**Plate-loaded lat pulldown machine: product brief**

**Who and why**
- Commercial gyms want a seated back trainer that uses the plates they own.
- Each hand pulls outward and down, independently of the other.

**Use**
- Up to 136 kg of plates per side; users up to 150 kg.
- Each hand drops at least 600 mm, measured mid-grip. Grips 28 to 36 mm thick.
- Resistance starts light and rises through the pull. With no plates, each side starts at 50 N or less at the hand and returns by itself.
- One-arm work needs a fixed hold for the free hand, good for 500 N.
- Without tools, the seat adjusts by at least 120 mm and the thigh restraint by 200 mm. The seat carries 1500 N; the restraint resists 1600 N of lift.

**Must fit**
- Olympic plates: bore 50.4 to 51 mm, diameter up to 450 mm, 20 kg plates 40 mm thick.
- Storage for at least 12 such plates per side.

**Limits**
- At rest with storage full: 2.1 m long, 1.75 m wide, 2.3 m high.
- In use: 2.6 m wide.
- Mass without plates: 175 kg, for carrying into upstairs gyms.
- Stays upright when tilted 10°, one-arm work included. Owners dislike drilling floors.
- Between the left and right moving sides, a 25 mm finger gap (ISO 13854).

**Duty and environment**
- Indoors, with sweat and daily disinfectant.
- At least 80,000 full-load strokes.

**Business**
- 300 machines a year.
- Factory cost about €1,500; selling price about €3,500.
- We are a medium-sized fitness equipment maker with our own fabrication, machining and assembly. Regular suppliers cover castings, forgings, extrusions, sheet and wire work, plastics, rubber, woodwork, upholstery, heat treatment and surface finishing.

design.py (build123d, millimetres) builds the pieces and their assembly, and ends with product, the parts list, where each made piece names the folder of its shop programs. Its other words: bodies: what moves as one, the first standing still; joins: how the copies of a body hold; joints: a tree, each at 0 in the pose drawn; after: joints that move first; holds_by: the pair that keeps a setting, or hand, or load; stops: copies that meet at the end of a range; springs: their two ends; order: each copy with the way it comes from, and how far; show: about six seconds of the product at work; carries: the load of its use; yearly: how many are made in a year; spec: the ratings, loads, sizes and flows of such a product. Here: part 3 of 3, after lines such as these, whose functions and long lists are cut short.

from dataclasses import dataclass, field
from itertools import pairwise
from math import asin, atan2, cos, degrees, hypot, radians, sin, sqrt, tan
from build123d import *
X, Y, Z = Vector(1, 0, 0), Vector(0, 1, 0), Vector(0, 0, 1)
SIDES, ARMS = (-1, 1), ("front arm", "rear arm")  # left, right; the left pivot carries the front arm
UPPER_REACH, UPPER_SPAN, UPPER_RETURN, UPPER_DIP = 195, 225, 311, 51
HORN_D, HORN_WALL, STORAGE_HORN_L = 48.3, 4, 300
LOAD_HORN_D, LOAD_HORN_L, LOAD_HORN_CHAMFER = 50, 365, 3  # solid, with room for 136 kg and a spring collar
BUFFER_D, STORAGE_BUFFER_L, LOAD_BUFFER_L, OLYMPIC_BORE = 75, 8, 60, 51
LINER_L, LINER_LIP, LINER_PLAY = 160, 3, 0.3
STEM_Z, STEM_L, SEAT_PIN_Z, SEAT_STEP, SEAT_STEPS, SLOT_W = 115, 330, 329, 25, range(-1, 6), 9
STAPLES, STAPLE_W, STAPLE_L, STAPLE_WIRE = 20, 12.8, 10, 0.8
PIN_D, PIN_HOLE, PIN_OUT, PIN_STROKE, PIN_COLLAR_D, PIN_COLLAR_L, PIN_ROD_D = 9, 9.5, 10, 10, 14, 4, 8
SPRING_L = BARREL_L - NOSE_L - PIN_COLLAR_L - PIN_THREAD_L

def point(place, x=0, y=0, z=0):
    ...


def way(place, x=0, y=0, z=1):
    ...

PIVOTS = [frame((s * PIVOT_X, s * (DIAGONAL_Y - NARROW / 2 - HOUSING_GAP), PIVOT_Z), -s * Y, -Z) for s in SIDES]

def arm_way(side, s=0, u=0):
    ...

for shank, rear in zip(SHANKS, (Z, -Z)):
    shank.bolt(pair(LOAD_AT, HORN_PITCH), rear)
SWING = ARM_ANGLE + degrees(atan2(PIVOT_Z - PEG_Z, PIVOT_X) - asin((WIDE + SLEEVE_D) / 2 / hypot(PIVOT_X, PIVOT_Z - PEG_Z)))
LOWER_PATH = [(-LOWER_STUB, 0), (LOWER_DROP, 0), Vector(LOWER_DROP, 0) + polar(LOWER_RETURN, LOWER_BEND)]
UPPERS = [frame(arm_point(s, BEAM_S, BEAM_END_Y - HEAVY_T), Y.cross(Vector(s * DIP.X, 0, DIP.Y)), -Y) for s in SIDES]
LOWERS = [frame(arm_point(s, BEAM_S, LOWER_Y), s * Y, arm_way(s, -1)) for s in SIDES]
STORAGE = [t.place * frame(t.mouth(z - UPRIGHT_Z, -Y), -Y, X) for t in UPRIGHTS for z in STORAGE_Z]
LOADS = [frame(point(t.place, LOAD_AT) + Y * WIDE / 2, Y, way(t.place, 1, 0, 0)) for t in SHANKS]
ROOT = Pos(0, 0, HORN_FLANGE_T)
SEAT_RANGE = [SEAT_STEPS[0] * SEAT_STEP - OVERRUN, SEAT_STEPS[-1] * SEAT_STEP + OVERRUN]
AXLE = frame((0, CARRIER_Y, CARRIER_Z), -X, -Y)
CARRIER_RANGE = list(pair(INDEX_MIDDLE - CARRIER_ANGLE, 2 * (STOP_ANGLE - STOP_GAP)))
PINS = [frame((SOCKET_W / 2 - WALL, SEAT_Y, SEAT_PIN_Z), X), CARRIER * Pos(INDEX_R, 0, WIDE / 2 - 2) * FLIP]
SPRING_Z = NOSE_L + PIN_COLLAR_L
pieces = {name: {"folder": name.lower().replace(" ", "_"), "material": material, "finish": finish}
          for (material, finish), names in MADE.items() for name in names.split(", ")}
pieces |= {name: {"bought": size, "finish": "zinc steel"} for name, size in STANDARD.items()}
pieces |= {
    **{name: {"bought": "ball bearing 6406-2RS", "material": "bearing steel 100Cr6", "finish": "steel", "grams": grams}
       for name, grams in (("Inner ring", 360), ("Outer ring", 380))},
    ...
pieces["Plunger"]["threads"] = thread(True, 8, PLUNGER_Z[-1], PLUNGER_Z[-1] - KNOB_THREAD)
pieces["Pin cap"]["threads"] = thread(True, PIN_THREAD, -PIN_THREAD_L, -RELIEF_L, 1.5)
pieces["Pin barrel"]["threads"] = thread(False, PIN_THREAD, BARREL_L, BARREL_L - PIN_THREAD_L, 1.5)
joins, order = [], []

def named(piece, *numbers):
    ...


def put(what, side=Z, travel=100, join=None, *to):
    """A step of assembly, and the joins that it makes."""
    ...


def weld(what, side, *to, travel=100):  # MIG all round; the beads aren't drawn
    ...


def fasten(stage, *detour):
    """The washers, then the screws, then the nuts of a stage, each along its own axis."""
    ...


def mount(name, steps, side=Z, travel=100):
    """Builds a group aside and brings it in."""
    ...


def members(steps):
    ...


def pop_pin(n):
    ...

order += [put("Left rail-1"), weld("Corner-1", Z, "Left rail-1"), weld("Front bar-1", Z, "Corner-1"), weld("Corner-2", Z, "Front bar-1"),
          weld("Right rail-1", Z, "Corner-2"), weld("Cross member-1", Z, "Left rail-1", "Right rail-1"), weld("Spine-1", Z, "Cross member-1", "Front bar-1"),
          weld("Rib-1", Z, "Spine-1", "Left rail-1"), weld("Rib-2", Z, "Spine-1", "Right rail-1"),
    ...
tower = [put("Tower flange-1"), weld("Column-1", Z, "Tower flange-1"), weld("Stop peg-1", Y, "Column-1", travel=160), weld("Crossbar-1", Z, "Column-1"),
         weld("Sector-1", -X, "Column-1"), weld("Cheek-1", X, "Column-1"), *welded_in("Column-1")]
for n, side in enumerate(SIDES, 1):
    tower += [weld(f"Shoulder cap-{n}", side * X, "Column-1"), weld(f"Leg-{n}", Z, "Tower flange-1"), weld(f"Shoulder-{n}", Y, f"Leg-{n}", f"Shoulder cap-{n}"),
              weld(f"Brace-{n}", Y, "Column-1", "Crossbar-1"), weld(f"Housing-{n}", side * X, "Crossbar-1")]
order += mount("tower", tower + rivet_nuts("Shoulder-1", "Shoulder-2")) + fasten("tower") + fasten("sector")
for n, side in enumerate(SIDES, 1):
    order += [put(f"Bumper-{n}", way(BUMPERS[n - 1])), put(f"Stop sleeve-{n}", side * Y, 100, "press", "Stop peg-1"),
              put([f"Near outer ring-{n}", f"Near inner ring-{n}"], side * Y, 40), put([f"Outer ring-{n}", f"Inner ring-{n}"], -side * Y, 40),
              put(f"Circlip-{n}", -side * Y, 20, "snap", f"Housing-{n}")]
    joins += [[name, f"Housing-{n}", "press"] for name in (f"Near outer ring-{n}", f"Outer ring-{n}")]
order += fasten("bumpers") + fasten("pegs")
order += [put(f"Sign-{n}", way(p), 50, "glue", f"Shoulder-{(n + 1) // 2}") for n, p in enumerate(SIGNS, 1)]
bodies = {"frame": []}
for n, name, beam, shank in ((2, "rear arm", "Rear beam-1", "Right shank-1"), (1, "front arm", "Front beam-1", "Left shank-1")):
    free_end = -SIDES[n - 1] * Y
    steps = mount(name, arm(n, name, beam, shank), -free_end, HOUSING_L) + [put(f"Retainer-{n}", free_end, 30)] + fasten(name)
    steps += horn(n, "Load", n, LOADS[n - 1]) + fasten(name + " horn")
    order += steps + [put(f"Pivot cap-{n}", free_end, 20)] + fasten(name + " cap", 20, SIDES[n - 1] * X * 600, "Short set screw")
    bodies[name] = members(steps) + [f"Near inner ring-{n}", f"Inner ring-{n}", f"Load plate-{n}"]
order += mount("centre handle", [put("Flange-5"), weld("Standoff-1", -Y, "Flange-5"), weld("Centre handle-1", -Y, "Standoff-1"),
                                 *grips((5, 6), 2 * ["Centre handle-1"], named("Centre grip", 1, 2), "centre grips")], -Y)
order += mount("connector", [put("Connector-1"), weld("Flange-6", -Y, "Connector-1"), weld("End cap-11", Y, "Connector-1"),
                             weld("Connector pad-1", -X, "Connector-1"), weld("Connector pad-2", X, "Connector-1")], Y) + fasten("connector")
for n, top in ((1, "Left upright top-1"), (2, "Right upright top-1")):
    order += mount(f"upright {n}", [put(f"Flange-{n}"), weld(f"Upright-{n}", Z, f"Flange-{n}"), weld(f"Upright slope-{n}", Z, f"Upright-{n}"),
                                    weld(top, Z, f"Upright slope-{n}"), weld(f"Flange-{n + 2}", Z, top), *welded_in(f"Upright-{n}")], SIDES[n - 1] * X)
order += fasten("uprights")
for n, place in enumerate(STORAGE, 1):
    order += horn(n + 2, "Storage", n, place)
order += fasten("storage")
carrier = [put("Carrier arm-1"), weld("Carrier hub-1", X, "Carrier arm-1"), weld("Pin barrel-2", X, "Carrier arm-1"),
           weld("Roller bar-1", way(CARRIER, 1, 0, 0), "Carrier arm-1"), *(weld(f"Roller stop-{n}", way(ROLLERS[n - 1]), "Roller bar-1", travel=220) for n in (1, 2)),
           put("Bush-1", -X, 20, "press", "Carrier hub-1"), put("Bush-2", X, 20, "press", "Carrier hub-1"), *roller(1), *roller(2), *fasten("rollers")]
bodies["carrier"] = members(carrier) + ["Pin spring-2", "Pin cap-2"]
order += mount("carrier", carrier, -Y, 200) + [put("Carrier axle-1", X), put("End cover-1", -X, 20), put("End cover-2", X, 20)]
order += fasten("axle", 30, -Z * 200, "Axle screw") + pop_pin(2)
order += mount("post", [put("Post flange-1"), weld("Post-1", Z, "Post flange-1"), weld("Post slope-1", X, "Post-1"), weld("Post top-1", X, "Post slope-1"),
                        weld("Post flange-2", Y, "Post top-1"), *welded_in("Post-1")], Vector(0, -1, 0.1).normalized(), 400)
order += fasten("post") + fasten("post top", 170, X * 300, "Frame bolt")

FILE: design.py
order += mount("socket", [put("Seat socket-1"), weld("Seat beam-1", Y, "Seat socket-1"), weld("Flange-7", Y, "Seat beam-1"), weld("Pin barrel-1", X, "Seat socket-1"),
                          weld("Weld nut-1", -X, "Seat socket-1"), put("Seat liner-1", Z, LINER_L + 10)], -Y) + fasten("socket")
pad = [put("Seat board-1"), *(put(nut, Z, 20, "press", "Seat board-1") for nut in named("T-nut", 1, 2, 3, 4)),
       put("Seat foam-1", Z, 50, "glue", "Seat board-1"),
       *mount("cover", [put("Seat band-1"), put("Seat cover-1", Z, 20, "sew", "Seat band-1")], Z, 70),
       put(named("Staple", *range(1, STAPLES + 1)), -Z, STAPLE_L + 2)]
seat = [put("Seat stem-1"), weld("Seat plate-1", Z, "Seat stem-1"), *mount("pad", pad), *fasten("seat")]
order += mount("seat", seat, Z, STEM_L) + pop_pin(1) + [put("Seat stop screw-1", -X, 20)]
bodies |= {"seat": members(seat), "seat pin": ["Plunger-1", "Knob-1"], "roller pin": ["Plunger-2", "Knob-2"]}

# Weight plates
for plate_name, tube, place in zip(["Load plate-1", "Load plate-2", "Light plate-1", "Heavy plate-1", "Light plate-2", "Heavy plate-2"],
                                   named("Load horn", 1, 2) + named("Storage horn", 1, 2, 3, 4), LOADS + STORAGE):
    order += [put(plate_name, way(place), LOAD_HORN_L - LOAD_BUFFER_L + 5, "rests", tube)]

POP_PINS = (("seat pin", "frame"), ("roller pin", "carrier"))

product = {
    "name": "Plate-loaded rotary lat pulldown",
    "yearly": 300,
    "pieces": pieces,
    "bodies": bodies,
    "joins": joins,
    "joints": [
        *({"name": name, "type": "hinge", "on": "frame", "moves": name, "at": p.position, "axis": way(p), "range": [0, SWING], "holds_by": "hand"} for name, p in zip(ARMS, PIVOTS)),
        {"name": "seat", "type": "slide", "on": "frame", "moves": "seat", "at": PINS[0].position - X * PINS[0].position.X, "axis": Z, "range": SEAT_RANGE,
         "after": {"seat pin": PIN_STROKE}, "holds_by": ["Plunger-1", "Seat stem-1"]},
        {"name": "carrier", "type": "hinge", "on": "frame", "moves": "carrier", "at": AXLE.position, "axis": way(AXLE), "range": CARRIER_RANGE,
         "after": {"roller pin": PIN_STROKE}, "holds_by": ["Plunger-2", "Sector-1"]},
        *({"name": name, "type": "slide", "on": on, "moves": name, "at": p.position, "axis": way(p), "range": [0, PIN_STROKE]} for (name, on), p in zip(POP_PINS, PINS)),
    ],
    "stops": [
        {"joint": "front arm", "at": 0, "between": ["Left shank-1", "Bumper-1"]},
        {"joint": "rear arm", "at": 0, "between": ["Right shank-1", "Bumper-2"]},
        *({"joint": name, "at": SWING, "between": [f"Diagonal-{n}", f"Stop sleeve-{n}"]} for n, name in enumerate(ARMS, 1)),
        *({"joint": "seat", "at": at, "between": ["Seat stem-1", "Seat stop screw-1"]} for at in SEAT_RANGE),
        *({"joint": "carrier", "at": at, "between": ["Pin barrel-2", f"Sector stop-{n}"]} for n, at in enumerate(CARRIER_RANGE, 1)),
        *({"joint": name, "at": at, "between": [f"Plunger-{n}", f"{other}-{n}"]} for n, (name, _) in enumerate(POP_PINS, 1)
          for at, other in ((0, "Pin barrel"), (PIN_STROKE, "Pin cap"))),
    ],
    "springs": [{"copy": f"Pin spring-{n}", "from": [name, point(p, z=SPRING_Z)], "to": [on, point(p, z=SPRING_Z + SPRING_L)]}
                for n, ((name, on), p) in enumerate(zip(POP_PINS, PINS), 1)],
    "order": order,
    "show": [{"move": {"front arm": 58, "rear arm": 58}, "seconds": 1.6}, {"move": {"front arm": 0, "rear arm": 0}, "seconds": 1.4},
             {"move": {"front arm": 58}, "seconds": 1}, {"move": {"front arm": 0, "rear arm": 58}, "seconds": 1.2}, {"move": {"rear arm": 0}, "seconds": 1}],
    "carries": [{"on": ["Seat cover-1"], "newtons": 1500}, {"on": named("Load horn", 1, 2), "newtons": 2670},
                {"on": named("Roller sleeve", 1, 2), "newtons": 1600, "way": Z}, {"on": ["Deck-1"], "newtons": 1500}],
    "spec": {"size": [1422, 1651, 2083],
             "loads": [{"on": "Upper grip-2", "newtons": 1300, "way": arm_way(1, u=-1), "at": point(UPPERS[1], UPPER_REACH, UPPER_SPAN / 2)},
                       {"on": "Lower grip-2", "newtons": 1450, "way": arm_way(1, u=-1), "at": point(LOWERS[1], *(Vector(LOWER_PATH[1]) + LOWER_PATH[2]) / 2)},
                       {"on": "Storage horn-2", "newtons": 1400, "way": -Z, "at": point(STORAGE[1] * ROOT, z=STORAGE_HORN_L / 2)}]},
}
